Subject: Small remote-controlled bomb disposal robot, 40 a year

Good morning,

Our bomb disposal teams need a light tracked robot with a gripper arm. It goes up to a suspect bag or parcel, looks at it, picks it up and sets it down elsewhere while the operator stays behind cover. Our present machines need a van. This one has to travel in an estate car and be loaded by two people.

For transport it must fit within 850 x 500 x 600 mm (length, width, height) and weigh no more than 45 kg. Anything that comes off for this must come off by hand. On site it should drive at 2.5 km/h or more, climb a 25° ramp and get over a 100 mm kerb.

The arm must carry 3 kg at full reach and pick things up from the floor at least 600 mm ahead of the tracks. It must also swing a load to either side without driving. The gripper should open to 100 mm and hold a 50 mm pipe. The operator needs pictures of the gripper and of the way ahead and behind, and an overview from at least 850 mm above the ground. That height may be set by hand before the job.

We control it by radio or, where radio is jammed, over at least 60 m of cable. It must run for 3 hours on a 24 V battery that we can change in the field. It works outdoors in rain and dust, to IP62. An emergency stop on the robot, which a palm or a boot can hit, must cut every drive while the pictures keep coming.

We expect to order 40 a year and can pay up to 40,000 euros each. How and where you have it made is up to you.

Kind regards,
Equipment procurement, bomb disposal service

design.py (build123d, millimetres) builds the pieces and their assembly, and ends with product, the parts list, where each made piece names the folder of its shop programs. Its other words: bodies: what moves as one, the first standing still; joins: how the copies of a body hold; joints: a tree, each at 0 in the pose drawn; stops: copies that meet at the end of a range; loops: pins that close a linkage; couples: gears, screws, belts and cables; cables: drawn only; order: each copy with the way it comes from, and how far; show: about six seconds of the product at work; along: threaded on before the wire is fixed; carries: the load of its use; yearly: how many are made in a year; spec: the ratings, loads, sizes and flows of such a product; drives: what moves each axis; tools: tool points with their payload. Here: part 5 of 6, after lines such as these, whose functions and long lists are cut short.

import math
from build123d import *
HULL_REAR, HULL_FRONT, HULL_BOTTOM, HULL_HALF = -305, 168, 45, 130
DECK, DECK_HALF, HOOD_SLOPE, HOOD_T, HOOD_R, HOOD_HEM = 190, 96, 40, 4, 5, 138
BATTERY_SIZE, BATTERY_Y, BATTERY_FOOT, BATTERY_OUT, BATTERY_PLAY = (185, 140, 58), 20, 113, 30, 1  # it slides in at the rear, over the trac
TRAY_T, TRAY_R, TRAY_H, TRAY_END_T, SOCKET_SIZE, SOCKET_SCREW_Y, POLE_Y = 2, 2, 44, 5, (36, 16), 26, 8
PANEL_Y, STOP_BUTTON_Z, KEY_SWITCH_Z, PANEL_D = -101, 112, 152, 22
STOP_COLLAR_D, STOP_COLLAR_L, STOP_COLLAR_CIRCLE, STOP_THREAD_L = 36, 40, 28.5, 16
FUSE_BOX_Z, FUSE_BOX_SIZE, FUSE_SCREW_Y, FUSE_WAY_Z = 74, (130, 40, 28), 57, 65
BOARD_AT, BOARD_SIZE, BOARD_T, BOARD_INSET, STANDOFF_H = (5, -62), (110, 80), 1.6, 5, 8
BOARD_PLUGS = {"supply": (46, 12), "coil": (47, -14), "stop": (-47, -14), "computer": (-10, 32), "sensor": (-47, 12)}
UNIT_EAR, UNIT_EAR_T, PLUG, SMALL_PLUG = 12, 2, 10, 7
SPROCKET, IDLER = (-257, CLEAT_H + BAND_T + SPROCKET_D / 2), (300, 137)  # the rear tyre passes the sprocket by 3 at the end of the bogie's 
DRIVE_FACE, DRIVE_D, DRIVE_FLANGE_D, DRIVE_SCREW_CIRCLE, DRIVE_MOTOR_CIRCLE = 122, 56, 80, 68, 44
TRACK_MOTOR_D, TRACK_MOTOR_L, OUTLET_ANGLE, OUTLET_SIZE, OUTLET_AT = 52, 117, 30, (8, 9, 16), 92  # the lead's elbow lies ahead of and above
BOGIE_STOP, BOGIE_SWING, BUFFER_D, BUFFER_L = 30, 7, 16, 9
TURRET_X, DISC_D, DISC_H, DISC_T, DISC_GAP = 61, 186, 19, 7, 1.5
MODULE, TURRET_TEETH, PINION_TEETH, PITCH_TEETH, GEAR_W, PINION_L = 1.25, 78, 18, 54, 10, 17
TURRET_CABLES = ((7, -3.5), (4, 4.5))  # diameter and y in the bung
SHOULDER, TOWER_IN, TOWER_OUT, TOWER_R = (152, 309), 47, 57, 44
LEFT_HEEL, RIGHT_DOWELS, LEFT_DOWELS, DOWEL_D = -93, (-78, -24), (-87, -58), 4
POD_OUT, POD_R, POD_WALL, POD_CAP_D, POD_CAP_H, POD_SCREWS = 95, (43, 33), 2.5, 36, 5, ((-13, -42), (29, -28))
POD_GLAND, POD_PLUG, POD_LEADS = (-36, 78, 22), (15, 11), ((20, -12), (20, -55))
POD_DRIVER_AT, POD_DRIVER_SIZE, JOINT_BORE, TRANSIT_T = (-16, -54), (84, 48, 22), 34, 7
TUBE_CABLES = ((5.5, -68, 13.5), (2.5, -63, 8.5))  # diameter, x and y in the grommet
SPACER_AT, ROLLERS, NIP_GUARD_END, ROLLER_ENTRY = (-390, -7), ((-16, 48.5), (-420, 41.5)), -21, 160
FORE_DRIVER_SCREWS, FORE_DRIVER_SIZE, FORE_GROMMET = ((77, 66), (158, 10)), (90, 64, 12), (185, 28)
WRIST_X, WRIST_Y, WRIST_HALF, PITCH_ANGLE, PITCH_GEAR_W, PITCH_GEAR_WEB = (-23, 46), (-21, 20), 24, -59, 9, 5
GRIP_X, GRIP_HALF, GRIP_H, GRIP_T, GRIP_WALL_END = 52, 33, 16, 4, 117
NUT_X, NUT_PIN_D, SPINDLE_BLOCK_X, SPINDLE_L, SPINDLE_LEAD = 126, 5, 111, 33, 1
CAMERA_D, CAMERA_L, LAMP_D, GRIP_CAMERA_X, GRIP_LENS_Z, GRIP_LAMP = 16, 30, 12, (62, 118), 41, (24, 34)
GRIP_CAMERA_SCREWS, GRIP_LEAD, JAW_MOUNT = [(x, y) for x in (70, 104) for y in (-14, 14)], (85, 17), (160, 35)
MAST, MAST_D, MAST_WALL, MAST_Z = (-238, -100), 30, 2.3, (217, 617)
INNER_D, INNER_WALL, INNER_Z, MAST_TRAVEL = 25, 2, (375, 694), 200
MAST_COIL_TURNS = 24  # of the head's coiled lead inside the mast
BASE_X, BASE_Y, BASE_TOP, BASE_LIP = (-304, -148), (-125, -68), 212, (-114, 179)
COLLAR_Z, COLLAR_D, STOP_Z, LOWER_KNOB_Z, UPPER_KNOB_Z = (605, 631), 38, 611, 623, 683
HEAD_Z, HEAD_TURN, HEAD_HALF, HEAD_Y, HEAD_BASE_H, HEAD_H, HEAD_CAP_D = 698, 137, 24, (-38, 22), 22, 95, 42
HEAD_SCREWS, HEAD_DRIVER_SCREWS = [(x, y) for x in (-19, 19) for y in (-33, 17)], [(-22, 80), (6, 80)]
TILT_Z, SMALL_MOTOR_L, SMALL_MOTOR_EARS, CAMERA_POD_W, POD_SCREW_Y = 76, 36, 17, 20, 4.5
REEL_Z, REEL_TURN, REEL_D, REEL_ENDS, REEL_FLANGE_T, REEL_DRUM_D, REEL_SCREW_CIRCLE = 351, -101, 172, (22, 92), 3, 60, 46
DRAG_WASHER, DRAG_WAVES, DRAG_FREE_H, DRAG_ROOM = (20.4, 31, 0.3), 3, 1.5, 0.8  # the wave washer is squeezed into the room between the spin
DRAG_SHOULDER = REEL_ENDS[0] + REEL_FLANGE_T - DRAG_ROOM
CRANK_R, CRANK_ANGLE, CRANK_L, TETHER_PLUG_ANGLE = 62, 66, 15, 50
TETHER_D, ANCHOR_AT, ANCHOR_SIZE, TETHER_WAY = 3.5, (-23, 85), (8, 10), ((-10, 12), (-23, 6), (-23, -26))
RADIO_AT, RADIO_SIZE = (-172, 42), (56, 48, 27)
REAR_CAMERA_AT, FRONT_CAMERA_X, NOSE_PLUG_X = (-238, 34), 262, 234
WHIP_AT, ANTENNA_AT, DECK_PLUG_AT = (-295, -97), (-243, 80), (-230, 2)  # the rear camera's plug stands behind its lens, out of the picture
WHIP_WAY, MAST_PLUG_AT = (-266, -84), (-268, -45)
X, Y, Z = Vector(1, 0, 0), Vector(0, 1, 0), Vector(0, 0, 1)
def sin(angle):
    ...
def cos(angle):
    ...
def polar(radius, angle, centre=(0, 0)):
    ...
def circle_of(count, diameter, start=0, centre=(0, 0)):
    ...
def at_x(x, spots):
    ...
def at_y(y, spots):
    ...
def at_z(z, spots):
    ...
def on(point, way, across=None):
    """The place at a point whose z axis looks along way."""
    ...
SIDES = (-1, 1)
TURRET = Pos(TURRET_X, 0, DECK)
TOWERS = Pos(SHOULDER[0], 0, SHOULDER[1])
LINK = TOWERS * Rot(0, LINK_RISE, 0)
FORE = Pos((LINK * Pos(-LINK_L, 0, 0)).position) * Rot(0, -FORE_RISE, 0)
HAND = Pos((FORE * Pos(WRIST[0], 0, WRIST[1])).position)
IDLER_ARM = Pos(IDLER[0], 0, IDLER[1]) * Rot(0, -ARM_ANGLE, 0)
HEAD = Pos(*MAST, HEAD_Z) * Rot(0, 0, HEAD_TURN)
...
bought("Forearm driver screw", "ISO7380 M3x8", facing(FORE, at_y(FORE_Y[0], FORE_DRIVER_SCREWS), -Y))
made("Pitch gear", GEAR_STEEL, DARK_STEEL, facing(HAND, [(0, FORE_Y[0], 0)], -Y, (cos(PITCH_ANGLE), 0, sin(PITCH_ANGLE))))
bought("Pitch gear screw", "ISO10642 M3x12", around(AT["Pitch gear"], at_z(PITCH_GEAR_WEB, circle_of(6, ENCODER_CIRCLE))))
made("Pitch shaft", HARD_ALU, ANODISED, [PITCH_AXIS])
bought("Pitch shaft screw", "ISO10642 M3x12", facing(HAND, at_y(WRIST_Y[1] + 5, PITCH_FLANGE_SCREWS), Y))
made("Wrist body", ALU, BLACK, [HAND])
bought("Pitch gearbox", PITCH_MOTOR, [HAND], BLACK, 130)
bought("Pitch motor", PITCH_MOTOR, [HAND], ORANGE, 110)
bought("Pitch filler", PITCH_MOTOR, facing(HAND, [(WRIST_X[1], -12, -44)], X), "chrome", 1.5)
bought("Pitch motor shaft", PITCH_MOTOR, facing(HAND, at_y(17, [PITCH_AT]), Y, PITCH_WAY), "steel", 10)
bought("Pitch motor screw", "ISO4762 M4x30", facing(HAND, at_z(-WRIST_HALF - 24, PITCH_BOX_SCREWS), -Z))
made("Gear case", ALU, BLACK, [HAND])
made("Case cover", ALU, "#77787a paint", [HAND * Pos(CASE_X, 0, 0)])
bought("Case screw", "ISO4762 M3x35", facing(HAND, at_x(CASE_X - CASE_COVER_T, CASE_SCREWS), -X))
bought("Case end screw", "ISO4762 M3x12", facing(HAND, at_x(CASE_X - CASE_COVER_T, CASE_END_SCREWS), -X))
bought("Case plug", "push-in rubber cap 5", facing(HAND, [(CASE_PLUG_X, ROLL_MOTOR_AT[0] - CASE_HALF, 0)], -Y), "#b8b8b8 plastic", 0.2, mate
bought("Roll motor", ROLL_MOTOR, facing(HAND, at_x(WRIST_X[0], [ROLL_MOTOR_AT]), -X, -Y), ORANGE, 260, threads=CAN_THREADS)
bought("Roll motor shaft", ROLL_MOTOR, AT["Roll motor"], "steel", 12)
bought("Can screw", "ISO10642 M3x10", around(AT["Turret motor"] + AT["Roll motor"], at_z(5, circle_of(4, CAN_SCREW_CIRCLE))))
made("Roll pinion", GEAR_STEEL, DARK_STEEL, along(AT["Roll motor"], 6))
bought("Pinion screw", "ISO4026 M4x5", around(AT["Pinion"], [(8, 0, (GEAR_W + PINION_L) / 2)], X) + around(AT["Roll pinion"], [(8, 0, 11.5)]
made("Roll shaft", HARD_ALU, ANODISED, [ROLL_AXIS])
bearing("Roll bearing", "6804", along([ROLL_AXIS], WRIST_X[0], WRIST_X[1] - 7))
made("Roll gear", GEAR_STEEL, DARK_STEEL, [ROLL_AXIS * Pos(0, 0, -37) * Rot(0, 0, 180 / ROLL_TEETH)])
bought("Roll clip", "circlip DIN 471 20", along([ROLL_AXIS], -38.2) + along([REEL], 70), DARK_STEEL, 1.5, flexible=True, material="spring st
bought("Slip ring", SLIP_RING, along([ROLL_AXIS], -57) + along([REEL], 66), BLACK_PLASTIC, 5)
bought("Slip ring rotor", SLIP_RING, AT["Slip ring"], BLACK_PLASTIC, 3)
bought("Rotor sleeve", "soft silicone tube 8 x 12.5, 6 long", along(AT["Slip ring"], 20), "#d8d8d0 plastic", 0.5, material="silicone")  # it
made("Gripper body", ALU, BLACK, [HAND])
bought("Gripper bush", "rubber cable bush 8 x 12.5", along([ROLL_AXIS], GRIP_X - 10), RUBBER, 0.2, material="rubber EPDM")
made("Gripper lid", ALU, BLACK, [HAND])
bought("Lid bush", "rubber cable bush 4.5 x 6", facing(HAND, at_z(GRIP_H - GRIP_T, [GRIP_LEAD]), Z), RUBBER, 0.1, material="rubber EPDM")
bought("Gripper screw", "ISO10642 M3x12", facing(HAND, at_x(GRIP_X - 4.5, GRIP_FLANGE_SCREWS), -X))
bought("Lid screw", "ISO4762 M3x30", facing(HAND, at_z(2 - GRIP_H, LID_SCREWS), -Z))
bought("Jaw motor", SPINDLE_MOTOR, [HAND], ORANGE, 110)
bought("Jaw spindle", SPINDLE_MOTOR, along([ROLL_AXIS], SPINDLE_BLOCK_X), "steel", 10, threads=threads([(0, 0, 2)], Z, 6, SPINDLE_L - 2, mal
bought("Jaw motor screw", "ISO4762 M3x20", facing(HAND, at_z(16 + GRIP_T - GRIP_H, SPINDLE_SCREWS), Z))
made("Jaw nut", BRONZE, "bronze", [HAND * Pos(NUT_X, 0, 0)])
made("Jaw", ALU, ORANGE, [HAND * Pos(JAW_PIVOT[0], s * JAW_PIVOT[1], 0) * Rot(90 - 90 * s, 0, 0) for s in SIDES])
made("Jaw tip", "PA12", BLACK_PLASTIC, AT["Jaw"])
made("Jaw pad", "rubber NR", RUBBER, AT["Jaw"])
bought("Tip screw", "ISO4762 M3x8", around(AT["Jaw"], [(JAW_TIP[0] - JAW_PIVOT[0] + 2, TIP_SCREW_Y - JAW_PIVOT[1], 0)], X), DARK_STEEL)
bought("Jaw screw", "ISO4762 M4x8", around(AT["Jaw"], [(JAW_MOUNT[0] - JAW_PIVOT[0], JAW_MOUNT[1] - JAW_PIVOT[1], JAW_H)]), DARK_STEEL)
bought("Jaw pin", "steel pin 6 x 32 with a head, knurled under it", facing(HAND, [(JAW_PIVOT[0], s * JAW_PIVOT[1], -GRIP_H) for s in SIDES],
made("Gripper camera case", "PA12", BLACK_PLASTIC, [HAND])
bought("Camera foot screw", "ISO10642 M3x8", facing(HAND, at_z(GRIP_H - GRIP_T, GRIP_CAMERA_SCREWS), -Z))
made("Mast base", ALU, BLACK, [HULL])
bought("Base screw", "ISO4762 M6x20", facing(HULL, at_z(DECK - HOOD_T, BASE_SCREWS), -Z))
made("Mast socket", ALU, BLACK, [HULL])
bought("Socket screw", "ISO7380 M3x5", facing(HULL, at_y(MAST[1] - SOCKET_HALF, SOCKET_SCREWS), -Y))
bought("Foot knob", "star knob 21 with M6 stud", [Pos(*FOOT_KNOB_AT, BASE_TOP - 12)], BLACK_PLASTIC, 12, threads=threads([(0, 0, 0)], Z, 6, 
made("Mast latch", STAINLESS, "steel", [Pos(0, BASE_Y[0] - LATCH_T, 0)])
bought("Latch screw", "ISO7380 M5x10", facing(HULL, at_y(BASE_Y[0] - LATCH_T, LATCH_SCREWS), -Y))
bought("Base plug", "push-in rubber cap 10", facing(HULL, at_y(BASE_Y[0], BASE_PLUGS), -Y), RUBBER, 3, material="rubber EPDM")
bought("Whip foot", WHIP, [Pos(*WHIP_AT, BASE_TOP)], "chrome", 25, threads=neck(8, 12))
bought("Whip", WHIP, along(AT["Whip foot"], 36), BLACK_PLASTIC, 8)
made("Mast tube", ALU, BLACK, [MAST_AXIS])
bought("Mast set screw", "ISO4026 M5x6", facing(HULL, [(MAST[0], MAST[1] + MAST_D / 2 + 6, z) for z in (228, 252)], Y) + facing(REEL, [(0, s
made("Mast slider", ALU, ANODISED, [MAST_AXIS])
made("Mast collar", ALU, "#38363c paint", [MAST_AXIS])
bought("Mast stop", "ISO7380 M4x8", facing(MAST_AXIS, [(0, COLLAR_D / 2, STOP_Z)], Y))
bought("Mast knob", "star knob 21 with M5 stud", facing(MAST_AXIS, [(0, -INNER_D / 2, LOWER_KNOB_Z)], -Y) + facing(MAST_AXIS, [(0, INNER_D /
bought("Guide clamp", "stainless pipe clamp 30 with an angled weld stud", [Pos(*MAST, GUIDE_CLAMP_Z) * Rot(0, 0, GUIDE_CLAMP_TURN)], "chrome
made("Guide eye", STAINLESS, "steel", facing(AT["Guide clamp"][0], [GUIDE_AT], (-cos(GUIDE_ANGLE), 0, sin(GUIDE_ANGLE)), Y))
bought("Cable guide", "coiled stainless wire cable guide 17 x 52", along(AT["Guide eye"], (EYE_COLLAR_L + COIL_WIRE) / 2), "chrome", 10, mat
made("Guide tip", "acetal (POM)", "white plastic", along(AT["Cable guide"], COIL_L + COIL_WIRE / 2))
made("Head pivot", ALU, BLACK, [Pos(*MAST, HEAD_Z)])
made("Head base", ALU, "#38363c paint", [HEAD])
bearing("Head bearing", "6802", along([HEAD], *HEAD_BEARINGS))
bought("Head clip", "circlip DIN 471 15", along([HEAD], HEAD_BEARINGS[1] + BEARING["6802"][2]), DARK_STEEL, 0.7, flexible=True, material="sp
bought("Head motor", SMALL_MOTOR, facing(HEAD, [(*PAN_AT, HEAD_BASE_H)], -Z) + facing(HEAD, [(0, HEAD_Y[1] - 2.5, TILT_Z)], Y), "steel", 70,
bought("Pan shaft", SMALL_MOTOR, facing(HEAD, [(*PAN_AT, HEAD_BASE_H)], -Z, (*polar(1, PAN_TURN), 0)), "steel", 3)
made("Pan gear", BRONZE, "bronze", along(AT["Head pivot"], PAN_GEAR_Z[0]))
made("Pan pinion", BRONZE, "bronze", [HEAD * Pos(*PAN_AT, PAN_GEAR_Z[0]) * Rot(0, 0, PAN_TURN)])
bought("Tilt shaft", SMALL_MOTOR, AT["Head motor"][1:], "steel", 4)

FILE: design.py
bought("Head screw", "ISO4762 M3x25", facing(HEAD, at_z(0, PAN_SCREWS + HEAD_SCREWS), -Z))
bought("Tilt screw", "ISO10642 M3x6", facing(HEAD, [(s * SMALL_MOTOR_EARS, HEAD_Y[1], TILT_Z) for s in SIDES], Y))
bought("Head driver", "potted two-channel motor driver 12 V 2 x 0.25 A with separate 12 V inputs for motors and camera, video and lamp ports, CAN and keyed plugs", facing(HEAD, [(2.5 - HEAD_HALF, -8, 75)], X), BLACK, 12, threads=threads([(s * 14, 5, 0) for s in SIDES], Z, 3, 6))
bought("Head driver screw", "ISO10642 M3x6", facing(HEAD, at_x(-HEAD_HALF, HEAD_DRIVER_SCREWS), -X), "zinc steel")
made("Head case", "PA12", BLACK_PLASTIC, [HEAD])
made("Head cap", "PA12", "#5a3640 plastic", [HEAD * Pos(0, sum(HEAD_Y) / 2, HEAD_H)])
made("Camera pod", "PA12", "#3a2428 plastic", [HEAD * Pos(0, HEAD_Y[1] + 1, TILT_Z)])
bought("Camera pod screw", "TAPPING 2.9x16", around(AT["Camera pod"], [(-18, POD_SCREW_Y, 0)], -X), DARK_STEEL)
bought("Insert", "INSERT M3x4", facing(HAND, at_z(GRIP_H, GRIP_CAMERA_SCREWS), -Z) + facing(HEAD, at_z(HEAD_BASE_H, HEAD_SCREWS), -Z))
bought("Camera", "sealed colour camera 16 mm, 12 V 1 W", around(AT["Rear camera case"], [(18, 0, 33)], X) + around(AT["Front camera case"], [(25, 0, 46)], X) + facing(HAND, [(GRIP_CAMERA_X[1] + 7, 0, GRIP_LENS_Z)], X) + around(AT["Camera pod"], [(20, CAMERA_POD_W / 2, -16)], X), "#0c0c10 plastic", 14)
bought("Lamp", "LED lamp 12 mm, 12 V 1 W", facing(HAND, [(GRIP_CAMERA_X[1], s * GRIP_LAMP[0], GRIP_LAMP[1]) for s in SIDES], X) + around(AT["Camera pod"], [(20, CAMERA_POD_W / 2, -38)], X), "chrome", 6)
made("Reel spindle", ALU, BLACK, [REEL])
bought("Drag washer", "wave washer 20 x 31 x 0.3, three waves, free height 1.5, spring steel", along([REEL], DRAG_SHOULDER + DRAG_ROOM / 2), DARK_STEEL, 1, flexible=True, material="spring steel")
made("Reel drum", "acetal (POM)", BLACK_PLASTIC, [REEL])
made("Inner flange", SHEET, "#343438 paint", along([REEL], REEL_ENDS[0]))
made("Outer flange", SHEET, "#343438 paint", along([REEL], REEL_ENDS[1] - REEL_FLANGE_T))
bought("Reel screw", "ISO10642 M4x12", facing(REEL, at_z(REEL_ENDS[0], circle_of(3, REEL_SCREW_CIRCLE)), -Z) + facing(REEL, at_z(REEL_ENDS[1], circle_of(3, REEL_SCREW_CIRCLE)), Z), DARK_STEEL)
made("Crank knob", "acetal (POM)", "white plastic", facing(REEL, at_z(REEL_ENDS[1], [polar(CRANK_R, CRANK_ANGLE)]), Z))
bought("Crank screw", "ISO10642 M4x12", around(AT["Crank knob"], [(0, 0, -REEL_FLANGE_T)], -Z), DARK_STEEL)
TETHER = "tether cable 3.5 mm with aramid braid, 1.5 kN, 75 m, wound, with its plug"
bought("Tether", TETHER, [REEL], "#1c2028 plastic", 950)
bought("Tether plug", TETHER, [REEL * Rot(0, 0, TETHER_PLUG_ANGLE) * on((REEL_D / 2 + 2.9, 0, 43), Y)], "white plastic", 5)
bought("Tether anchor", "copper stop sleeve 8 x 10, swaged on the tether's braid, 1 kN", facing(REEL, at_y(0, [ANCHOR_AT]), Y), "copper", 3, material="copper")
bought("Reel tape", "adhesive PVC tape 45 mm", [REEL], "#b4ac24 plastic", 3, flexible=True, material="PVC")


# ---------------------------------------------------------------- bodies, joins and the order of assembly
def c(name, *numbers):
    """Copies of a piece: those numbered, or all."""
    return [f"{name}-{n}" for n in numbers or range(1, len(AT[name]) + 1)]


def every(*names):
    return [copy for name in names for copy in c(name)]


def share(name, k, parts=2):
    """The k-th of equal shares of a piece's copies, from 0."""
    count = len(AT[name]) // parts
    return c(name)[k * count:(k + 1) * count]


def on_side(k, *names):
    return [copy for name in names for copy in share(name, k)]


def place_of(copy):
    name, _, number = copy.rpartition("-")
    return AT[name][int(number) - 1]


def join(copies, hosts, kind="press"):
    """Joins the copies to their hosts in equal shares."""
    return [[copy, hosts[k * len(hosts) // len(copies)], kind] for k, copy in enumerate(copies)]


def listed(vector):
    return [round(v, 4) + 0.0 for v in vector]


def point(frame, *xyz):
    return listed((frame * Pos(*xyz)).position)


def way_of(frame, way):
    return listed((frame * Pos(Vector(way))).position - frame.position)


def put(copies, way=None, travel=60):
    """Steps that bring copies in along a way, or each along its own axis (1, or -1 from behind)."""
    steps = {}
    for copy in copies:
        steps.setdefault(tuple(listed(way) if isinstance(way, (Vector, list)) else way_of(place_of(copy), Z * (way or 1))), []).append(copy)
    return [{"put": names, "from": list(direction), "travel": travel} for direction, names in steps.items()]


def screws(copies):
    return [step for name in dict.fromkeys(copy.rpartition("-")[0] for copy in copies)
            for step in put([copy for copy in copies if copy.rpartition("-")[0] == name], travel=float(PIECES[name]["bought"].rpartition("x")[2]) + 1)]


def rings(name, *numbers, way=None, travel=30):
    return [step for n in numbers for step in put(c(f"{name} inner", n) + c(f"{name} outer", n), way, travel)]


def group(name, first, *steps, way=None, travel=60, path=None):
    """Builds a group aside, from its first copy or steps, and brings it in."""
    start = [{"put": first}] if isinstance(first[0], str) else first
    entry = {"path": [listed(move) for move in path]} if path else {"from": listed(way), "travel": travel} if way is not None else {}
    return [{"group": name, "steps": start + [step for some in steps for step in some]}, {"put": [f"@{name}"], **entry}]


def wound(copies):
    return [{"put": [copy], "in_place": "wound"} for copy in copies]


def poured(copies):
    return [{"put": [copy], "in_place": "poured"} for copy in copies]


SIDE_NAMES = ("right", "left")
WHEEL_NAMES = [f"{side_name} {wheel}" for side_name in SIDE_NAMES for wheel in ("rear wheel", "middle wheel", "front wheel", "idler")]
WHEEL_AXLES = c("Axle", 1, 2) + c("Long axle", 1) + c("Axle", 3, 4, 5) + c("Long axle", 2) + c("Axle", 6)
WHEEL_SCREWS = c("Axle screw", 1, 2) + c("Long axle screw", 1) + c("Idler screw", 1) + c("Axle screw", 3, 4) + c("Long axle screw", 2) + c("Idler screw", 2)
LINK_WAY, HEAD_LEFT, REEL_WAY = Vector(way_of(LINK, -X)), Vector(way_of(HEAD, Y)), Vector(way_of(REEL, Z))

BODIES = {
    "hull": c("Belly"),
    **{f"{n} sprocket": on_side(k, "Drive shaft", "Seal sleeve", "Drive spacer", "Drive bearing inner", "Track motor shaft", "Drive key", "Sprocket hub", "Sprocket", "Sprocket back", "Sprocket screw", "Hub screw", "Sprocket cap", "Cap ring") + c("End washer", 3 + k) for k, n in enumerate(SIDE_NAMES)},
    **{f"{n} bogie": on_side(k, "Rocker", "Bogie boss", "Axle screw") + WHEEL_AXLES[4 * k:4 * k + 2] + share("Hub cap", 2 * k, 4) + share("Wheel bearing inner", 2 * k, 4) for k, n in enumerate(SIDE_NAMES)},
    **{n: c("Wheel", k + 1) + share("Tyre", k, 8) + share("Wheel bearing outer", k, 8) for k, n in enumerate(WHEEL_NAMES)},
    "turret": every("Turret disc", "Turret ring inner", "Turret hub", "Turret seal", "Turret bung", "Disc screw", "Zero magnet", "Pinion housing", "Housing plug", "Pinion bearing outer", "Pedestal", "Pedestal screw", "Turret motor",
                    "Right tower", "Left tower", "Right tower screw", "Left tower screw", "Right tower dowel", "Left tower dowel", "Shoulder bearing inner",
                    "Circular spline", "Motor plate", "Spline screw", "Shoulder motor", "Shoulder motor screw", "Right pod", "Left pod", "Pod screw", "Pod driver", "Pod driver screw", "Cable transit")
    + share("Can screw", 0) + c("Gland", 1) + c("Pod grommet", 1, 2) + c("Tool plug") + c("Deck nut", 5) + c("Joint bearing outer", 1) + c("Encoder head", 1) + c("Encoder screw", 1, 2),
    "turret pinion": every("Turret pinion", "Pinion bearing inner", "Pinion clip", "Turret pinion screw", "Turret motor shaft"),
    "shoulder rotor": every("Wave generator", "Shoulder motor shaft") + c("Generator screw", 1),
    "lower link": every("Link tube", "Right cheek", "Left cheek", "Belt cover", "Belt cover screw", "Cover dowel", "Belt cap", "Drum guard", "Handle", "Right handle screw", "Left handle screw", "Shoulder roller pin", "Elbow roller pin", "Chain roller", "Roller bush", "Roller washer", "Roller clip",
                        "Right roller screw", "Left roller screw", "Elbow roller screw", "Shoulder bearing outer", "Flexspline", "Flexspline screw", "Elbow unit case", "Unit screw", "Input bearing outer", "Elbow motor",
                        "Elbow motor screw", "Belt", "Chain", "Shoulder shim", "Right elbow shim", "Left elbow shim", "Tongue screw", "Tube grommet", "Tube plug", "Lead grommet", "Chain guide", "Guide screw", "Right elbow cheek", "Left elbow cheek", "Elbow screw", "Elbow spacer", "Spacer screw", "Left spacer screw")
    + c("Joint bearing inner", 1) + c("Joint bearing outer", 2, 3) + c("Encoder ring", 1) + c("Encoder head", 2) + c("Encoder screw", 3, 4),
    "chain drive": c("Elbow unit output") + on_side(0, "Chain wheel", "Chain wheel screw"),
    "elbow input": every("Input shaft", "Elbow wave generator", "Input bearing inner", "Input spacer", "Input clip", "Large pulley") + c("Generator screw", 2),
    "elbow rotor": every("Elbow motor shaft", "Small pulley"),
    "forearm": every("Forearm", "Elbow shaft", "Cable drum", "Elbow bung", "Locking ring", "Thrust ring", "Thrust screw", "Forearm cover", "Forearm screw", "Forearm driver", "Forearm driver screw", "Forearm grommet", "Pitch gear", "Pitch gear screw")
    + on_side(1, "Chain wheel", "Chain wheel screw") + c("Joint bearing inner", 2, 3) + c("Joint bearing outer", 4, 5) + c("Encoder ring", 2) + c("Encoder head", 3) + c("Encoder screw", 5, 6),
    "wrist": every("Wrist body", "Pitch shaft", "Pitch shaft screw", "Pitch gearbox", "Pitch motor", "Pitch filler", "Pitch motor screw", "Gear case", "Case cover", "Case screw", "Case end screw", "Case plug", "Roll motor", "Roll bearing outer")
    + share("Can screw", 1) + c("Joint bearing inner", 4, 5) + c("Joint clip") + c("Encoder ring", 3) + c("Slip ring", 1),
    "pitch pinion": c("Pinion") + c("Pinion screw", 1) + c("Pitch motor shaft"),
    "roll pinion": every("Roll pinion", "Roll motor shaft") + c("Pinion screw", 2),
    "gripper": every("Gripper body", "Gripper bush", "Lid bush", "Roll shaft", "Roll bearing inner", "Roll gear", "Gripper lid", "Gripper screw", "Lid screw", "Jaw motor", "Jaw motor screw", "Jaw pin", "Gripper camera case", "Camera foot screw")
    + on_side(0, "Roll clip", "Slip ring rotor", "Rotor sleeve", "Insert") + c("Camera", 3) + c("Lamp", 1, 2),
    "jaw spindle": c("Jaw spindle"),
    "jaw nut": c("Jaw nut"),
    **{f"{n} jaw": on_side(k, "Jaw", "Jaw tip", "Jaw pad", "Tip screw", "Jaw screw") for k, n in enumerate(SIDE_NAMES)},
    "mast top": every("Mast slider", "Head pivot", "Head bearing inner", "Head clip", "Pan gear") + c("Mast knob", 2),
    "pan pinion": every("Pan pinion", "Pan shaft"),
    "head": every("Head base", "Head bearing outer", "Head motor", "Head screw", "Tilt screw", "Head driver", "Head driver screw", "Head case", "Head cap") + share("Insert", 1) + c("Pod grommet", 3),
    "camera": every("Camera pod", "Camera pod screw", "Tilt shaft") + c("Camera", 4) + c("Lamp", 3) + c("Gland", 2),
    "reel": every("Reel drum", "Inner flange", "Outer flange", "Reel screw", "Crank knob", "Crank screw", "Tether", "Tether plug", "Tether anchor", "Reel tape") + on_side(1, "Slip ring rotor", "Rotor sleeve"),
}

# Every screw into metal has thread locker, which also seals those that pass the hull's walls; the drive housings, the feet of stub axles and bogie pins, the stop collar and both pods are bedded in liquid gasket.
# The glued round seats have retaining compound in metal and sealant in nylon.
JOINS = [
    *join(every("Side plate", "Hood block", "Battery tray", "Tray end"), c("Belly"), "weld"), *join(c("Tray end"), c("Battery tray"), "weld"), *join(c("Bogie boss"), c("Rocker"), "weld"),  # TIG fillet welds, as are the next ones
    *join(c("Nose block") + c("Gusset"), c("Crossbar"), "weld"), *join(c("Gusset"), c("Nose block"), "weld"), *join(c("Rail tab"), c("Rail"), "weld"),
    *join(c("Head relay"), c("Power board"), "glue"),  # and soldered
    *join(every("Floor stud", "Board post", "Door nut"), c("Belly")), *join(every("Hood seal", "Hood washer"), c("Hood"), "glue"), *join(every("Door seal", "Door washer"), c("Battery door"), "glue"),
    *join(c("Track"), c("Track cords"), "overmould"),
    *join(c("Tyre"), c("Wheel"), "glue"), *join(c("Wheel bearing outer"), c("Wheel")),
    *join(c("Drive bearing outer"), c("Drive housing")), *join(c("Shaft seal"), c("Drive housing")), *join(c("Drive bearing inner"), c("Drive shaft")),
    *join(c("Cap ring"), c("Sprocket cap")), *join(c("Cap ring"), c("Sprocket")), *join(c("Rear plug"), c("Rail"), "glue"), *join(c("Front plug"), c("Rail"), "glue"),
    *join(every("Turret seal", "Zero magnet"), c("Turret disc"), "glue"), *join(c("Gland"), every("Right pod", "Camera pod"), "glue"),
    *join(c("Pinion bearing outer"), c("Pinion housing")), *join(c("Pinion bearing inner"), c("Turret pinion")), *join(every("Right tower dowel", "Left tower dowel"), c("Turret disc")),
    *join(c("Cable transit"), c("Left tower"), "glue"), *join(c("Pod grommet"), every("Left pod", "Left pod", "Head case"), "snap"), *join(c("Whip grommet"), c("Hood"), "snap"),
    *join(c("Shoulder bearing outer"), c("Right cheek")), *join(c("Shoulder bearing inner"), c("Right tower")),
    *join(c("Joint bearing outer"), every("Left tower", "Right elbow cheek", "Left elbow cheek", "Forearm", "Forearm")),
    *join(c("Joint bearing inner"), every("Belt cover", "Elbow shaft", "Elbow shaft", "Pitch shaft", "Pitch shaft")),
    *join(c("Encoder ring"), every("Belt cover", "Elbow shaft", "Pitch shaft"), "glue"), *join(c("Roller bush"), c("Chain roller")),
    *join(every("Input bearing outer", "Belt cap"), c("Belt cover")), *join(c("Cover dowel"), c("Left cheek")), *join(c("Small pulley"), c("Elbow motor shaft"), "glue"),
    *join(every("Shoulder shim", "Right elbow shim", "Left elbow shim"), c("Link tube"), "glue"),
    *join(c("Cable drum"), c("Elbow shaft"), "glue"), *join(c("Elbow bung"), c("Elbow shaft")), *join(c("Locking ring"), c("Elbow shaft")), *join(c("Locking ring"), c("Forearm")),
    *join(c("Roll bearing outer"), c("Wrist body")), *join(c("Roll bearing inner"), c("Roll shaft")), *join(c("Jaw pin"), c("Gripper body")), *join(c("Jaw pad"), c("Jaw"), "glue"),
    *join(c("Slip ring"), every("Case cover", "Reel spindle"), "glue"), *join(c("Rotor sleeve"), c("Slip ring rotor")), *join(c("Rotor sleeve"), every("Roll shaft", "Outer flange")),
    *join(c("Insert"), every("Gripper camera case", "Head case")), *join(c("Camera"), every("Rear camera case", "Front camera case", "Gripper camera case", "Camera pod"), "glue"),
    *join(c("Lamp"), every("Gripper camera case", "Gripper camera case", "Camera pod"), "glue"), *join(c("Base plug"), c("Mast base")), *join(c("Case plug"), c("Gear case")), *join(c("Housing plug"), c("Pinion housing")),
    *join(every("Nose grommet", "Stop grommet", "Forearm grommet", "Tube grommet", "Tube plug", "Lead grommet"), every("Belly", "Belly", "Forearm", "Link tube", "Link tube", "Right elbow cheek"), "snap"),
    *join(c("Turret bung"), c("Turret hub")), *join(every("Gripper bush", "Lid bush"), every("Roll shaft", "Gripper lid"), "glue"),
    *join(c("Guide clamp"), c("Mast tube"), "clamp"), *join(c("Guide eye"), c("Guide clamp"), "weld"), *join(every("Guide eye", "Guide tip"), c("Cable guide")),
    *join(c("Head bearing outer"), c("Head base")), *join(c("Head bearing inner"), c("Head pivot")), *join(c("Head cap"), c("Head case"), "glue"),
    *join(every("Pan gear", "Pan pinion"), every("Head pivot", "Pan shaft"), "glue"),
    *join(c("Tether"), c("Reel drum"), "linked"), *join(c("Reel tape"), c("Outer flange"), "glue"),
]


def drive_steps(k):
    out, n = Y * SIDES[k], SIDE_NAMES[k]
    return (group(f"{n} drive", c("Drive housing", k + 1), rings("Drive bearing", 2 * k + 1, way=-out, travel=45), put(share("Drive shaft", k), -out, 80),
                  put(c("Drive spacer", 2 * k + 1), travel=35), put(c("Drive spacer", 2 * k + 2), travel=35), rings("Drive bearing", 2 * k + 2, travel=35),
                  put(on_side(k, "Track motor", "Track motor shaft"), -out, 30), screws(share("Track motor screw", k)), put(share("Seal sleeve", k), travel=30), put(share("Shaft seal", k), travel=30), way=out, travel=140)
            + screws(share("Drive screw", k)))


def wheel_steps(k):
    """The front wheels slide onto their stubs; the others bring their axles with them."""
    out, axle = Y * SIDES[k // 4], WHEEL_AXLES[k:k + 1] * (k % 4 != 2)
    return (group(WHEEL_NAMES[k], c("Wheel", k + 1), put(c("Tyre", 2 * k + 1), -out, 25), put(c("Tyre", 2 * k + 2), out, 25), rings("Wheel bearing", 2 * k + 1, way=-out), rings("Wheel bearing", 2 * k + 2),
                  put(axle, -out), way=out, travel=80) + put(c("Hub cap", k + 1), travel=20) + screws(WHEEL_SCREWS[k:k + 1]))


def roller_steps(k, place, **entry):
    """A chain roller on its pin, at the shoulder or the elbow."""
    near, far = 2 * k + 1, 2 * k + 2
    return group(f"{place} rollers", c(f"{place.capitalize()} roller pin"), put(c("Roller washer", far), -1, 45),
                 group(f"{place} roller", c("Chain roller", k + 1), put(c("Roller bush", near), -1, 14), put(c("Roller bush", far), 1, 14), way=-Y, travel=45),
                 put(c("Roller washer", near), -1, 16), put(c("Roller clip", k + 1), -1, 16), **entry)


def side_steps(k):
    """The jack goes on after the track: it sets the tension, and the arm's bolts, which lie clear of the wheels, are then drawn tight."""
    out, n = Y * SIDES[k], SIDE_NAMES[k]
    return (group(f"{n} bogie", share("Rocker", k), put(share("Bogie boss", k), travel=15), way=out, travel=80)
            + put(c("End washer", k + 1), travel=10) + screws(share("Bogie screw", k)) + put(share("Bogie buffer", k), travel=12) + screws(share("Bogie stop", k))
            + put(share("Idler arm", k), out, 20) + put(share("Arm washer", k), travel=10) + screws(share("Arm bolt", k)) + [step for j in range(4) for step in wheel_steps(4 * k + j)]
            + put(share("Drive key", k), X, 12) + group(f"{n} sprocket", share("Sprocket hub", k), put(share("Sprocket", k), -out, 45), put(share("Sprocket back", k), -out, 45), screws(share("Sprocket screw", k)), way=out, travel=70)
            + put(c("End washer", k + 3), travel=20) + screws(share("Hub screw", k)) + group(f"{n} cap", share("Sprocket cap", k), put(share("Cap ring", k), -1, 10), way=out, travel=20) + wound(on_side(k, "Track cords", "Track"))
            + group(f"{n} jack", share("Jack screw", k), put(share("Jack nut", k), -1, 75), put(share("Jack block", k), way_of(IDLER_ARM, X), 70), way=-out, travel=20) + screws(share("Jack block screw", k))
            + put(share("Rail post", k), travel=90) + group(f"{n} rail", share("Rail", k), put(share("Rail tab", k), -Z, 20), put(on_side(k, "Rear plug", "Front plug"), travel=20), way=out, travel=20)
            + put(share("Rail washer", k), travel=10) + screws(share("Rail screw", k)))


HULL_STEPS = (
    [{"put": c("Belly")}] + put(c("Side plate", 1), -Y, 20) + put(c("Side plate", 2), Y, 20) + put(c("Tray end"), Z, 140) + put(c("Battery tray"), Z, 80) + put(c("Hood block"), X, 20)
    + put(every("Floor stud", "Board post"), -1, 15) + put(c("Door nut"), travel=10) + put(every("Long axle", "Bogie pin"), travel=10) + put(c("Stub washer"), travel=10) + screws(c("Stub screw")) + put(c("Fuse box"), travel=10) + put(c("Fuse box screw"), travel=200)
    + put(c("Stop grommet"), travel=10) + put(c("Stop collar"), travel=10) + screws(c("Stop collar screw"))
    + put(every("Computer", "Track driver", "Contactor"), Z, 160) + group("power board", c("Power board"), put(c("Head relay"), Z, 20), way=Z, travel=160) + put(c("Floor nut"), travel=12) + screws(c("Board screw")) + put(c("Battery socket"), X, 25) + screws(c("Battery socket screw"))
    + put(every("Stop button", "Key switch"), travel=40) + put(c("Panel nut"), travel=36) + put(c("Nose grommet"), travel=10)
    + put(c("Nose plate"), X, 20) + screws(c("Nose screw")) + put(c("Nose nut"), travel=10) + put(c("Nose plug"), Z, 20) + put(c("Deck nut", 6), travel=12)
    + drive_steps(0) + drive_steps(1)
    + group("hood", c("Hood"), put(c("Hood seal"), -Z), put(c("Hood washer"), -1, 10), put(c("Ring seat"), -Z, 20), put(c("Turret gear"), Z, 20), put(every("Turret ring outer", "Turret ring inner"), -Z), screws(c("Ring screw")),
            put(every("Radio", "Antenna", "Zero sensor", "Rear camera case", "Whip grommet"), Z, 20), screws(c("Radio screw") + c("Camera case screw", 1, 2)), put(c("Camera", 1), travel=33), screws(c("Rear camera screw")),
            put(c("Deck plug"), Z, 20), put(c("Deck nut", 1, 2, 3, 4), travel=12),
            group("mast foot", c("Mast base"), put(c("Mast latch"), -Y, 10), screws(c("Latch screw")), put(c("Base plug"), travel=12), way=Z, travel=40),
            screws(c("Base screw")), way=Z, travel=80)
    + screws(c("Hood screw"))
    + group("crossbar", c("Crossbar"), put(c("Nose block"), Y, 160), put(c("Gusset"), Z, 30), way=-Z, travel=40) + side_steps(0) + side_steps(1) + put(c("Nose knob"), travel=15)
    + group("front camera", c("Front camera case"), put(c("Camera", 2), travel=35), way=Z, travel=10) + screws(c("Camera case screw", 3, 4)))

LINK_STEPS = group(
    "lower link", c("Left cheek"), put(c("Cover dowel"), Y, 10), put(every("Elbow unit case", "Elbow unit output"), -Y, 40), screws(c("Unit screw")), put(c("Chain wheel", 1), -Y, 10), screws(share("Chain wheel screw", 0)),
    put(every("Elbow motor", "Elbow motor shaft"), -Y, 30), screws(c("Elbow motor screw")), put(c("Small pulley"), travel=15),
    group("elbow input", c("Input shaft"), put(c("Large pulley"), -Y, 25), put(c("Elbow wave generator"), -Y, 20), screws(c("Generator screw", 2)), way=Y, travel=35), wound(c("Belt")),
    group("belt cover", c("Belt cover"), rings("Input bearing", 1, way=-Y), put(c("Input spacer"), Y, 20), rings("Input bearing", 2), way=Y, travel=25), screws(c("Belt cover screw")), put(every("Input clip", "Belt cap"), travel=12),
    put(c("Drum guard"), -Y, 70), put(c("Handle"), -Y, 10), roller_steps(0, "shoulder", way=way_of(LINK, (cos(ROLLER_ENTRY), 0, sin(ROLLER_ENTRY))), travel=50),
    screws(every("Left handle screw", "Left roller screw")), group("right cheek", c("Right cheek"), rings("Shoulder bearing", 1, way=-Y), way=-Y, travel=20), screws(every("Right handle screw", "Right roller screw")),
    group("link tube", c("Link tube"), put(c("Chain guide"), LINK_WAY, 300), screws(c("Guide screw")), put(c("Tube grommet"), travel=10), way=LINK_WAY, travel=70), poured(c("Shoulder shim")), screws(c("Tongue screw")),
    group("elbow", c("Elbow shaft"), put(c("Chain wheel", 2), -Y, 50), screws(share("Chain wheel screw", 1)), put(c("Cable drum"), Y, 50), group("left elbow cheek", c("Left elbow cheek"), rings("Joint bearing", 3, way=-Y), way=Y, travel=40),
          put(c("Elbow spacer"), -Y, 10), roller_steps(1, "elbow", way=Z, travel=40),
          group("right elbow cheek", c("Right elbow cheek"), rings("Joint bearing", 2), put(c("Lead grommet"), travel=12), way=-Y, travel=25), screws(every("Spacer screw", "Left spacer screw", "Elbow roller screw")),
          put(c("Encoder ring", 2), -Y, 10), put(c("Encoder head", 2), travel=10), screws(c("Encoder screw", 3, 4)), way=LINK_WAY, travel=100),
    poured(every("Right elbow shim", "Left elbow shim")), screws(c("Elbow screw")), wound(c("Chain")), put(c("Tube plug"), travel=10), path=[Y * 14, Z * 300])

GRIPPER_STEPS = group(
    "gripper", c("Gripper body"), group("roll shaft", c("Roll shaft"), put(c("Gripper bush"), X, 15), way=-X, travel=10), screws(c("Gripper screw")),
    group("jaw drive", every("Jaw motor", "Jaw spindle"), put(c("Jaw nut"), X, 30), way=Z, travel=40), screws(c("Jaw motor screw")),
    *(group(f"{n} jaw", c("Jaw", k + 1), put(c("Jaw tip", k + 1), X, 35), screws(c("Tip screw", k + 1)), put(c("Jaw pad", k + 1), -Y * s, 10), way=Vector(sin(JAW_SLOT), s * cos(JAW_SLOT), 0), travel=50)
      for k, (s, n) in enumerate(zip(SIDES, SIDE_NAMES))), put(c("Jaw pin"), -Z, 35),
    group("gripper lid", c("Gripper camera case"), put(share("Insert", 0), travel=8), put(c("Camera", 3) + c("Lamp", 1, 2), travel=35), put(c("Gripper lid"), -Z, 10), screws(c("Camera foot screw")), put(c("Lid bush"), -Z, 8), way=Z, travel=20),
    screws(every("Lid screw", "Jaw screw")), way=X, travel=100)

# Pitch shaft, roll shaft, turret pinion and head pivot are each pressed into their first bearing while a tube through the empty second seat backs its inner ring.
# The second bearing follows under a mandrel that bears on both its rings. The wrist's motors go on after that, so that the press bears on the bare wrist body.
WRIST_STEPS = (
    group("wrist", c("Wrist body"), put(c("Pitch shaft"), Y, 10), screws(c("Pitch shaft screw")), rings("Roll bearing", 2), GRIPPER_STEPS, rings("Roll bearing", 1, way=-X), way=-Y, travel=50) + rings("Joint bearing", 5)
    + group("roll drive", c("Gear case"), put(every("Roll motor", "Roll motor shaft"), X, 30), screws(share("Can screw", 1)), put(c("Roll pinion"), travel=25), put(c("Pinion screw", 2), travel=25), put(c("Case plug"), travel=8), way=-X, travel=80)
    + put(c("Roll gear"), -X, 30) + put(c("Roll clip", 1), -X, 15) + group("case cover", c("Case cover"), put(c("Slip ring", 1) + c("Slip ring rotor", 1), -X, 30), put(c("Rotor sleeve", 1), X, 10), way=-X, travel=25) + screws(every("Case screw", "Case end screw"))
    + group("pitch drive", every("Pitch gearbox", "Pitch motor", "Pitch filler", "Pitch motor shaft"), put(c("Pinion"), Y, 25), screws(c("Pinion screw", 1)), way=Vector(cos(PITCH_ANGLE), 0, sin(PITCH_ANGLE)), travel=20) + screws(c("Pitch motor screw")))

ARM_STEPS = (
    group("turret", c("Turret disc"), put(c("Turret hub"), -Z, 20), put(c("Turret seal"), -Z, 10), put(c("Zero magnet"), travel=10), put(c("Right tower dowel"), travel=10),
          group("turret drive", c("Pinion housing"), rings("Pinion bearing", 1, way=-Z), put(c("Turret pinion"), -Z, 30), rings("Pinion bearing", 2), put(c("Pinion clip"), travel=10),
                group("turret motor", c("Pedestal"), put(every("Turret motor", "Turret motor shaft"), Z, 90), screws(share("Can screw", 0)), way=Z, travel=25),
                put(c("Turret pinion screw"), travel=22), put(c("Housing plug"), travel=8), way=Z, travel=30),
          screws(c("Pedestal screw")), way=Z, travel=40) + screws(c("Disc screw")) + put(c("Turret bung"), travel=20) + put(c("Right tower"), Z, 10) + screws(c("Right tower screw")) + LINK_STEPS
    + group("left tower", c("Left tower"), rings("Joint bearing", 1, way=-Y), way=Y, travel=30) + put(c("Left tower dowel"), travel=18) + screws(c("Left tower screw"))
    + put(c("Flexspline"), travel=40) + screws(c("Flexspline screw")) + put(c("Circular spline"), travel=20)
    + group("shoulder drive", c("Motor plate"), put(every("Shoulder motor", "Shoulder motor shaft"), -Y, 30), screws(c("Shoulder motor screw")), put(c("Wave generator"), Y, 20), screws(c("Generator screw", 1)), way=-Y, travel=30)
    + screws(c("Spline screw")) + group("right pod", c("Right pod"), put(c("Gland", 1), travel=10), way=-Y, travel=45)
    + put(c("Encoder ring", 1), Y, 10) + put(c("Encoder head", 1), travel=10) + screws(c("Encoder screw", 1, 2)) + put(c("Pod driver"), travel=30) + screws(c("Pod driver screw")) + put(c("Cable transit"), Y, 10)
    + group("left pod", c("Left pod"), put(c("Tool plug") + c("Pod grommet", 1, 2), travel=12), put(c("Deck nut", 5), travel=12), way=Y, travel=45) + screws(c("Pod screw"))
    + group("forearm", c("Forearm"), rings("Joint bearing", 4, way=-Y), put(c("Pitch gear"), travel=10), screws(c("Pitch gear screw")), put(c("Forearm driver"), travel=40), screws(c("Forearm driver screw")),
            put(c("Forearm grommet"), travel=10), WRIST_STEPS, put(c("Joint clip"), travel=20), put(c("Encoder ring", 3), Y, 20), put(c("Encoder head", 3), travel=20), screws(c("Encoder screw", 5, 6)), way=Y, travel=25)
    + put(c("Locking ring", 1), travel=25) + put(c("Locking ring", 2), travel=25) + put(c("Thrust ring"), travel=15) + screws(c("Thrust screw")) + put(c("Elbow bung"), travel=15) + put(c("Forearm cover"), Y, 4) + screws(c("Forearm screw")))

MAST_STEPS = (
    put(every("Whip foot", "Whip"), Z, 20)
    + group("mast", c("Mast socket"), screws(c("Socket screw")), put(c("Mast tube"), Z, 50), screws(c("Mast set screw", 1, 2)), put(c("Reel spindle"), Z, 300), screws(c("Mast set screw", 3, 4)),
            group("guide", c("Guide clamp"), put(c("Guide eye"), way_of(AT["Guide clamp"][0], -Y), 10), put(c("Cable guide"), travel=15), put(c("Guide tip"), travel=12), way=Z, travel=100), put(c("Mast collar"), Z, 20), put(c("Mast slider"), Z, 270),
            screws(c("Mast stop")), put(c("Mast knob", 1), travel=12), path=[Y * 6, Z * 50]) + put(c("Foot knob"), travel=25)
    + put(c("Drag washer"), travel=60) + group("reel", c("Reel drum"), put(c("Inner flange"), -1, 10), screws(share("Reel screw", 0)), way=REEL_WAY, travel=60)
    + put(c("Roll clip", 2), travel=25) + put(c("Slip ring", 2) + c("Slip ring rotor", 2), travel=30) + put(c("Rotor sleeve", 2), travel=10) + put(c("Tether anchor"), REEL_WAY, 12)
    + group("crank", c("Outer flange"), put(c("Crank knob"), travel=10), screws(c("Crank screw")), way=REEL_WAY, travel=15)
    + screws(share("Reel screw", 1)) + wound(c("Tether")) + put(c("Tether plug"), Z, 15) + wound(c("Reel tape"))
    + group("head", c("Head base"), rings("Head bearing", 1, way=-Z), put(c("Head pivot"), -Z, 30), rings("Head bearing", 2), put(c("Head clip"), Z, 15), put(c("Pan gear"), Z, 15),
            group("pan drive", c("Head motor", 1) + c("Pan shaft"), put(c("Pan pinion"), -Z, 10), way=Z, travel=15), screws(c("Head screw", 1, 2)),
            group("head case", c("Head case"), put(share("Insert", 1) + c("Pod grommet", 3), travel=8), [{"put": c("Head motor", 2) + c("Tilt shaft"), "path": [listed(HEAD_LEFT * -15), listed(Z * -90)]}], screws(c("Tilt screw")), put(c("Head driver"), -Z, 70), screws(c("Head driver screw")), put(c("Head cap"), Z, 10), way=Z, travel=50),
            screws(c("Head screw", 3, 4, 5, 6)), group("camera pod", c("Camera pod"), put(c("Camera", 4) + c("Lamp", 3) + c("Gland", 2), travel=35), way=HEAD_LEFT, travel=15), screws(c("Camera pod screw")), way=Z, travel=35)
    + put(c("Mast knob", 2), travel=12))

BATTERY_STEPS = (group("battery", c("Battery door"), put(c("Door seal"), X, 10), put(c("Door washer"), X, 10), put(c("Battery"), X, 40), put(c("Door handle"), travel=10), screws(c("Door screw")), way=-X, travel=170)
                 + put(c("Door knob"), travel=15))


# ---------------------------------------------------------------- joints
def joint(name, parent, child, place, axis, limits=None, kind="hinge", **more):
    return {"name": name, "type": kind, "on": parent, "moves": child, "at": listed(place.position), "axis": listed(axis), **({"range": limits} if limits else {}), **more}


def follows(follower, driver, first, second, **more):
    return {"follows": follower, "drive": driver, "between": [first, second], **more}


def drive(name, fixed, moving, rated, peak, speed, **more):
    return {"joint": name, "by": [fixed, moving], "rated": rated, "peak": peak, "speed": speed, **more}


JOINTS = [
    *(joint(f"{n} track", "hull", f"{n} sprocket", DRIVES[k], Y) for k, n in enumerate(SIDE_NAMES)),
    *(joint(f"{n} bogie", "hull", f"{n} bogie", AT["Bogie boss"][k], Y, [-BOGIE_SWING, BOGIE_SWING], holds_by="load") for k, n in enumerate(SIDE_NAMES)),  # the ground rocks them
    *(joint(n, f"{SIDE_NAMES[k // 4]} bogie" if k % 4 < 2 else "hull", n, AT["Wheel"][k], Y) for k, n in enumerate(WHEEL_NAMES)),
    joint("turret", "hull", "turret", TURRET, Z, [-100, 100], after={"shoulder": 60}),  # stowed, the elbow would meet the mast
    joint("turret pinion", "turret", "turret pinion", AT["Turret pinion"][0], Z),
    joint("shoulder", "turret", "lower link", TOWERS, Y, [-10, 200]),
    joint("shoulder rotor", "turret", "shoulder rotor", AT["Wave generator"][0], Y),
    joint("elbow", "lower link", "forearm", FORE, -Y, [-10, 260], after={"shoulder": 80}),
    joint("chain drive", "lower link", "chain drive", LINK, -Y),
    joint("elbow input", "lower link", "elbow input", AT["Large pulley"][0], -Y),
    joint("elbow rotor", "lower link", "elbow rotor", AT["Elbow motor"][0], -Y),
    joint("wrist pitch", "forearm", "wrist", HAND, -Y, [-90, 90], after={"elbow": 90}),
    joint("pitch pinion", "wrist", "pitch pinion", AT["Pinion"][0], -Y),
    joint("wrist roll", "wrist", "gripper", HAND, X),
    joint("roll pinion", "wrist", "roll pinion", AT["Roll pinion"][0], X),
    joint("grip", "gripper", "jaw nut", AT["Jaw nut"][0], X, [0, NUT_TRAVEL], "slide"),
    joint("jaw spindle", "gripper", "jaw spindle", AT["Jaw spindle"][0], X),
    *(joint(f"{n} jaw", "gripper", f"{n} jaw", AT["Jaw"][k], Z * SIDES[k]) for k, n in enumerate(SIDE_NAMES)),
    joint("mast", "hull", "mast top", Pos(*MAST, STOP_Z), Z, [0, MAST_TRAVEL], "slide", holds_by=["Mast knob-1", "Mast slider-1"]),
    joint("pan", "mast top", "head", HEAD, Z, [-HEAD_TURN - 170, -HEAD_TURN + 170]),  # 170 to each side of straight ahead
    joint("pan pinion", "head", "pan pinion", AT["Pan pinion"][0], Z),
    joint("tilt", "head", "camera", AT["Camera pod"][0], HEAD_LEFT, [-60, 60]),
    joint("reel", "hull", "reel", REEL, REEL_WAY, holds_by=["Drag washer-1", "Reel drum-1"]),
]

# Tracks, belt and chains are drawn at rest, and the chain rollers as fixed rings; all of them run with their wheels
COUPLES = [
    *(follows(n, f"{SIDE_NAMES[k // 4]} track", f"Tyre-{2 * k + 1}", f"Sprocket-{k // 4 + 1}", belt=f"Track-{k // 4 + 1}") for k, n in enumerate(WHEEL_NAMES)),
    follows("turret pinion", "turret", "Turret pinion-1", "Turret gear-1", ratio=TURRET_TEETH / PINION_TEETH),
    follows("shoulder rotor", "shoulder", "Wave generator-1", "Flexspline-1", ratio=-100, unit=True),
    follows("chain drive", "elbow", "Chain wheel-1", "Chain wheel-2", belt="Chain-1"),
    follows("elbow input", "chain drive", "Elbow wave generator-1", "Elbow unit output-1", ratio=-100, unit=True),
    follows("elbow rotor", "elbow input", "Small pulley-1", "Large pulley-1", belt="Belt-1"),
    follows("pitch pinion", "wrist pitch", "Pinion-1", "Pitch gear-1", ratio=PITCH_TEETH / PINION_TEETH),
    follows("roll pinion", "wrist roll", "Roll pinion-1", "Roll gear-1", ratio=-1),
    follows("jaw spindle", "grip", "Jaw spindle-1", "Jaw nut-1", ratio=-360 / SPINDLE_LEAD),
    follows("pan pinion", "pan", "Pan pinion-1", "Pan gear-1", ratio=1),
]


# ---------------------------------------------------------------- cables
def run(body, frame, *spots):
    """Points of a cable that a body carries, given in a frame."""
    return [(body, (frame * Pos(*spot)).position) for spot in spots]


def cable(diameter, *runs, finish=RUBBER):
    stops = [stop for some in runs for stop in some]
    legs = [(b[1] - a[1]).normalized() for a, b in zip(stops, stops[1:])]
    ways = [legs[0], *((a + b).normalized() for a, b in zip(legs, legs[1:])), legs[-1]]
    return {"d": diameter, "finish": finish, "through": [[body, [round(v, 1) for v in spot], [round(v, 3) + 0.0 for v in way]] for (body, spot), way in zip(stops, ways)]}


def hull(*spots):
    return run("hull", HULL, *spots)


def board_plug(name):
    x, y = (a + b for a, b in zip(BOARD_AT, BOARD_PLUGS[name]))
    return (x, y, HULL_BOTTOM + STANDOFF_H + BOARD_T), (x, y, 75)


def lead(body, unit, name, size=PLUG):
    """The first two points of a cable, at the back of its plug."""
    spot, way = PORTS[unit][name]
    return run(body, AT[unit][0], *(Vector(spot) + way * (size + k) for k in (0, 2)))


def from_pod(name):
    """From the pod driver, straight out through the transit."""
    _, y, z = PORTS["Pod driver"][name][0]
    return lead("turret", "Pod driver", name) + run("turret", TOWERS, *((x, TOWER_OUT + z, POD_DRIVER_AT[1] - y) for x in (LEFT_HEEL + TRANSIT_T + 3, LEFT_HEEL - 2)))


def from_forearm(name, a, b):
    """From the forearm driver through its grommet; a and b shift it there."""
    start, x, z = lead("forearm", "Forearm driver", name), FORE_GROMMET[0] + a, FORE_GROMMET[1] + b
    plug_z = FORE_DRIVER[1] - PORTS["Forearm driver"][name][0][1]
    return start + run("forearm", FORE, (156, 68, plug_z), (174 + a, 64, (plug_z + z) / 2), (x, 50, z), (x, 40, z), (x, 30, z))


def shoulder_loop(k):
    """Slack for the shoulder's swing, which lies behind the turret: from transit to grommet, 390 mm and more of each lead, of which the link takes 325 at 200 degrees."""
    return run("turret", TURRET, (-22, 60 + 8 * k, 90 - 10 * k), (-48, 82 + 7 * k, 80 - 7 * k), (-90, 97 + 6 * k, 64 - 4 * k), (-124 - 4 * k, 80 + 3 * k, 46), (-127 - 4 * k, 44 - k, 38), (-100 - 2 * k, 12 - 4 * k, 35), (-62, -12 - 5 * k, 42 - k),
               (-26, -2 - 4 * k, 78 - 6 * k), (-2, 2 + 4 * k, 80 - 7 * k))


def wrist_loop(k):
    """Slack for the wrist's pitch, which lies along the forearm."""
    return run("forearm", HAND, (-93, 17 - 3 * k, -42), (-122, 14 - 4 * k, -47), (-140, 10 - 4 * k, -32), (-128, 6 - 4 * k, -13 - 2 * k))


def coil(centre, radius, start, turns, z0, z1):
    count = round(4 * turns)
    return [(*polar(radius, start + 90 * k, centre), z0 + (z1 - z0) * k / count) for k in range(count + 1)]


def from_fuses(y):
    """From a terminal of the fuse box, forward under the track motors."""
    return hull((HULL_REAR, y, FUSE_WAY_Z), (-296, y, FUSE_WAY_Z - 2), (-278, y, 55), (SPROCKET[0], y, 52), (-234, y, 55))


def to_track_motor(s):
    """From the top of the track driver, under the tray's end, to the elbow on the motor."""
    start = lead("hull", "Track driver", SIDE_NAMES[s > 0])
    (x, z), y, plug_y = polar(TRACK_MOTOR_D / 2 + OUTLET_SIZE[0] / 2, OUTLET_ANGLE, SPROCKET), DRIVE_FACE - OUTLET_AT, start[0][1].Y
    return start + hull((-98.5, plug_y, 101.5), (-114, plug_y, 108), (-128, plug_y, 104), (-147, plug_y + 1, 94), (-178, plug_y / 2 + 2 * s, 91), (x + 22, s * 7 - 1, z - 3), (x + 6.5, s * 13, z - 1), (x, s * (y - 2), z), (x, s * y, z))


def to_battery(s):
    """Under the tray's end, and back through the socket to a pole."""
    return hull(*at_y(BATTERY_Y + s * POLE_Y, [(-190, 72), (-150, 92), (-128, 106), (-121, 126), (-127, 138), (-137, BATTERY_Z), (-145, BATTERY_Z), (BATTERY_X[1] - 12.5, BATTERY_Z)]))


def up_turret(name, radius):
    """A coil for 200 degrees of swing, then the bung."""
    y, turns = TURRET_CABLES[name == "signal"][1], coil((TURRET_X, 0), radius, 0, 1.5, 126, 148)
    return hull(*turns[:4]) + run("turret", HULL, *turns[4:]) + run("turret", TURRET, (-12, y - 12, -30), (0, y, -10), (0, y, 4), (0, y, 19), (0, y, 24))


RED = "#b02820 plastic"
MAST_COIL = coil(MAST, 7, 0, MAST_COIL_TURNS, 384, 504)  # a coiled lead for 200 mm of lift
MAST_COIL_MIDDLE = len(MAST_COIL) // 2
ELBOW_LOOP = [(-262 - 45 * sin(a), 13.5 + max(a, 0) / 45, 28 * cos(a)) for a in range(-45, 361, 45)]  # behind the partition; it gives the 126 mm that wind onto the cable drum

#   25.6 V from the battery's socket to the fuse box, which opens from outside: 40 A to the contactor, and 5 A through the key switch to the power board. All return to the box's negative bus.
#   The key switch carries only the board's 2 A. The stop button lies in the contactor's coil circuit, so it cuts the 24 V drives and all brakes close. The head relay's coil lies beside the contactor's.
#   24 V drives, from the contactor, in 6 mm2: track driver (2 x 15 A) and, back through the 15 A fuse, in 2.5 mm2, the pod driver (3 x 5 A).
#   24 V from the pod driver's fused outlets: forearm driver (7.5 A, in 0.75 mm2) and tool plug (3 A).
#   12 V 3 A, from the power board through the computer's ports, each fused at 1 A. It stays on after a stop, except for the head motors, which the head relay cuts: computer 12 W, radio 5 W, four cameras 4 W, three lamps 3 W,
#   head motors 6 W at the driver's limit, and the arm's encoders and logic 2.4 W; 2.7 A in all. 5 V from the power board: its watchdog and the zero sensor.
# Loads
#   Track motors with brakes and encoders: track driver, one 7 mm cable each.
#   Turret, shoulder and elbow motors with brakes and encoders, shoulder and elbow ring encoders, tool plug: pod driver.
#   Pitch motor and ring encoder, roll motor with its brake and encoder and, through the slip ring, jaw motor, gripper camera and lamps: forearm driver.
# CAN and 12 V pass through forearm driver, arm cable, pod driver and the 4 mm signal cable to the computer.
#   Pan and tilt motors, mast camera and lamp: head driver. Tether: through the reel's slip ring to the computer's modem. Both share the mast's deck plug.
#   Every axis reads its place at power-up from an absolute encoder, except the jaws, which find theirs by shutting on their pads.
CABLES = [
    # Supply
    cable(5, from_fuses(28), to_battery(1), finish=RED),
    cable(5, from_fuses(14), to_battery(-1)),
    cable(5, from_fuses(-46), hull((-218, -54, 72), (-216, -70, 104), (-206, -82, 120), (-195, -84, 110), (-194, -84, 96)), finish=RED),
    cable(5, hull((-176, -100, 96), (-174, -99, 112), (-150, -90, 124), (-118, -81, 108)), lead("hull", "Track driver", "plus")[::-1], finish=RED),
    cable(5, from_fuses(-37), hull((-208, -44, 68), (-186, -56, 92), (-180, -66, 114), (-177, -80, 118), (-176, -84, 96)), finish=RED),
    cable(5, from_fuses(-20), hull((-200, -44, 58), (-168, -60, 76), (-146, -64, 102), (-124, -64, 108)), lead("hull", "Track driver", "minus")[::-1]),
    cable(2.5, hull((HULL_REAR, -28, FUSE_WAY_Z), (-295, -34, 70), (-293, -62, 96), (-289, -72, 130), (-285, -80, 149), (-284, PANEL_Y + 11, KEY_SWITCH_Z)), finish=RED),
    cable(2.5, hull((HULL_REAR + 28, *KEY_SWITCH_AT), (-250, -102, 150), (-170, -104, 142), (-40, -90, 128), (38, -58, 96), *board_plug("supply")[::-1]), finish=RED),
    cable(2.5, from_fuses(-10), hull((-160, -4, 56), (-100, -4, 60), (-40, -10, 70), (30, -36, 94), *((x, y + 5, z) for x, y, z in board_plug("supply")[::-1]))),
    cable(3.5, hull(*board_plug("stop"), (-54, -80, 108), (-100, -98, 128), (-200, -108, 130), (-257, -104, 120), (-288, *STOP_BUTTON_AT), (-297, *STOP_BUTTON_AT), (HULL_REAR - STOP_COLLAR_L + 30, *STOP_BUTTON_AT))),
    cable(3, hull(*board_plug("coil"), (40, -92, 96), (-40, -104, 92), (-140, -104, 84), (-166, -102, 80))),
    cable(5, hull(*board_plug("computer"), (-18, -16, 102), (-56, 14, 108)), lead("hull", "Computer", "power")[::-1]),
    cable(3, hull(*board_plug("sensor"), (-36, -56, 130), (*SENSOR_AT, 165), (*SENSOR_AT, DECK - 10))),
    # Hull
    *(cable(7, to_track_motor(s)) for s in SIDES),
    cable(4, lead("hull", "Track driver", "CAN"), hull((-76, -10, 108), (-74, 12, 120), (-72, 32, 110)), lead("hull", "Computer", "tracks")[::-1]),
    cable(5, lead("hull", "Computer", "radio"), hull((-110, 50, 130), (-118, 48, 166), (-146, 45, 176), (-164, 44, 178), (RADIO_AT[0] + 1, 44, DECK))),
    cable(2.5, hull((-175, 44, DECK), (-179, 45, 181), (-205, 62, 175), (-234, 76, 175), (*ANTENNA_AT, DECK - 10))),
    cable(2.5, hull((-173, 39, DECK), (-175, 34, 180), (-215, -30, 179), (-256, -74, 172), (*WHIP_WAY, 180), (*WHIP_WAY, 185), (*WHIP_WAY, 192.5), (-271, -86, 196), (-288, -94, 194), (*WHIP_AT, BASE_TOP - 12))),
    cable(4, lead("hull", "Computer", "rear camera"), hull((-108, 36, 130), (-116, 32, 166), (-146, 28, 175), (-200, 22, 175), (-219, 7, 175), (*DECK_PLUG_AT, DECK - 8))),
    cable(4, hull((*DECK_PLUG_AT, DECK + 30), (-228, 2, 230), (-220, 1, 238), (-208, 0, 242), (-190, 1, 242), (-178, 6, 239), (-173, 18, 234), (-178, 29, 228), (-190, 34, 224), (-208, 34, 223), (-226, 34, 223))),
    cable(4, lead("hull", "Computer", "front camera"), hull((-58, 64, 114), (20, 62, 130), (110, 48, 146), (HULL_FRONT - 12, *NOSE_GROMMET), (HULL_FRONT - 5, *NOSE_GROMMET), (HULL_FRONT + 4, *NOSE_GROMMET), (HULL_FRONT + 10, *NOSE_GROMMET),
                                                            (200, 32, 145), (220, 13, 142), (NOSE_PLUG_X - 2, 2, 150), (NOSE_PLUG_X, 0, 161), (NOSE_PLUG_X, 0, NOSE_DECK - 8))),
    cable(3, hull(*at_y(0, [(NOSE_PLUG_X, NOSE_DECK + 19), (NOSE_PLUG_X - 1, 196), (228, 207), (232, 217), (243, 218), (257, 218)]))),
    cable(5, lead("hull", "Computer", "mast"), hull((-108, 18, 130), (-118, -8, 166), (-150, -34, 175), (-220, -45, 175), (-256, -45, 175), (*MAST_PLUG_AT, DECK - 8))),
    # Turret and shoulder
    cable(7, from_fuses(2), hull((-160, 4, 60), (-96, 3, 62), (-20, -4, 66), (50, -34, 104)), up_turret("power", 27), run("turret", TURRET, (-10, 6, 39), (-28, 26, 46), (-34, 50, 47), (-22, 70, 47)), from_pod("power")[::-1]),
    cable(4, lead("hull", "Computer", "arm"), hull((-58, 42, 116), (0, -8, 118), (58, -40, 118)), up_turret("signal", 35), run("turret", TURRET, (-4, 11, 36), (-16, 26, 45), (-21, 45, 47), (-15, 59, 47)), from_pod("signal")[::-1]),
    cable(4, from_pod("turret"), run("turret", TURRET, (-16, 58, 60), (-22, 40, 58), (-14, 5, 56), (2, -26, 62), (-1, -35, 84), (PINION_AT[0] + 12, PINION_AT[1] + 13.4, 92))),
    cable(5, from_pod("shoulder"), run("turret", TURRET, (-24, 69, 59), (-40, 42, 56), (-32, 2, 42), (-6, -22, 30), (4.3, -42, 32), (4.3, -52, 35), (4.5, -62, 37), (8, -76, 37), (10, -90, 37)),
          run("turret", HULL, (58, -96, 238), (63, -93, 270), (82, -85, 308), (100, -POD_GLAND[1], 329), (116, -POD_GLAND[1], 331), (128, -78, 331), (139.5, -78, 327))),
    cable(2.5, lead("turret", "Pod driver", "shoulder encoder"), run("turret", TOWERS, (-37, 68, -7), (-29, 65, 3), (-19, 62.5, 5))),
    cable(3.5, run("turret", TOWERS, (POD_PLUG[0], POD_OUT - 8, POD_PLUG[1]), (16, 78, 3), (19, 81, -10), *((POD_LEADS[0][0], POD_OUT + y, POD_LEADS[0][1]) for y in (-5, 3)), (26, 112, -20), (27, 117, -36), (23, 109, -51),
                   (POD_LEADS[1][0], POD_OUT + 3, POD_LEADS[1][1])), lead("turret", "Pod driver", "tool")[::-1]),
    # Lower link and forearm
    cable(4, from_pod("elbow"), run("turret", TURRET, (-24, 62.5, 69), (-58, 62, 62), (-86, 42, 50), (-92, 12, 46), (-72, -6, 52), (-40, -12, 70), (-8, -16, 70)),  # 320 mm from transit to motor, which takes 255 at 200 degrees
          run("lower link", LINK, (-60, -22, -62), (-25, -30, -63), (3.5, -32, -63))),
    cable(2.5, from_pod("elbow encoder"), shoulder_loop(1), run("lower link", LINK, *((*TUBE_CABLES[1][1:], z) for z in (-44, -40, -33, -29)), (-76, 7, -12), (-110, 2, -4), (-200, -6, 0), (-340, -8, 14), (-386, -11, 16), (-397.5, -21, 16), (-398.5, -32, 15.7),
                                                                (-404, -37.5, 13), (-408.5, -36, 10))),
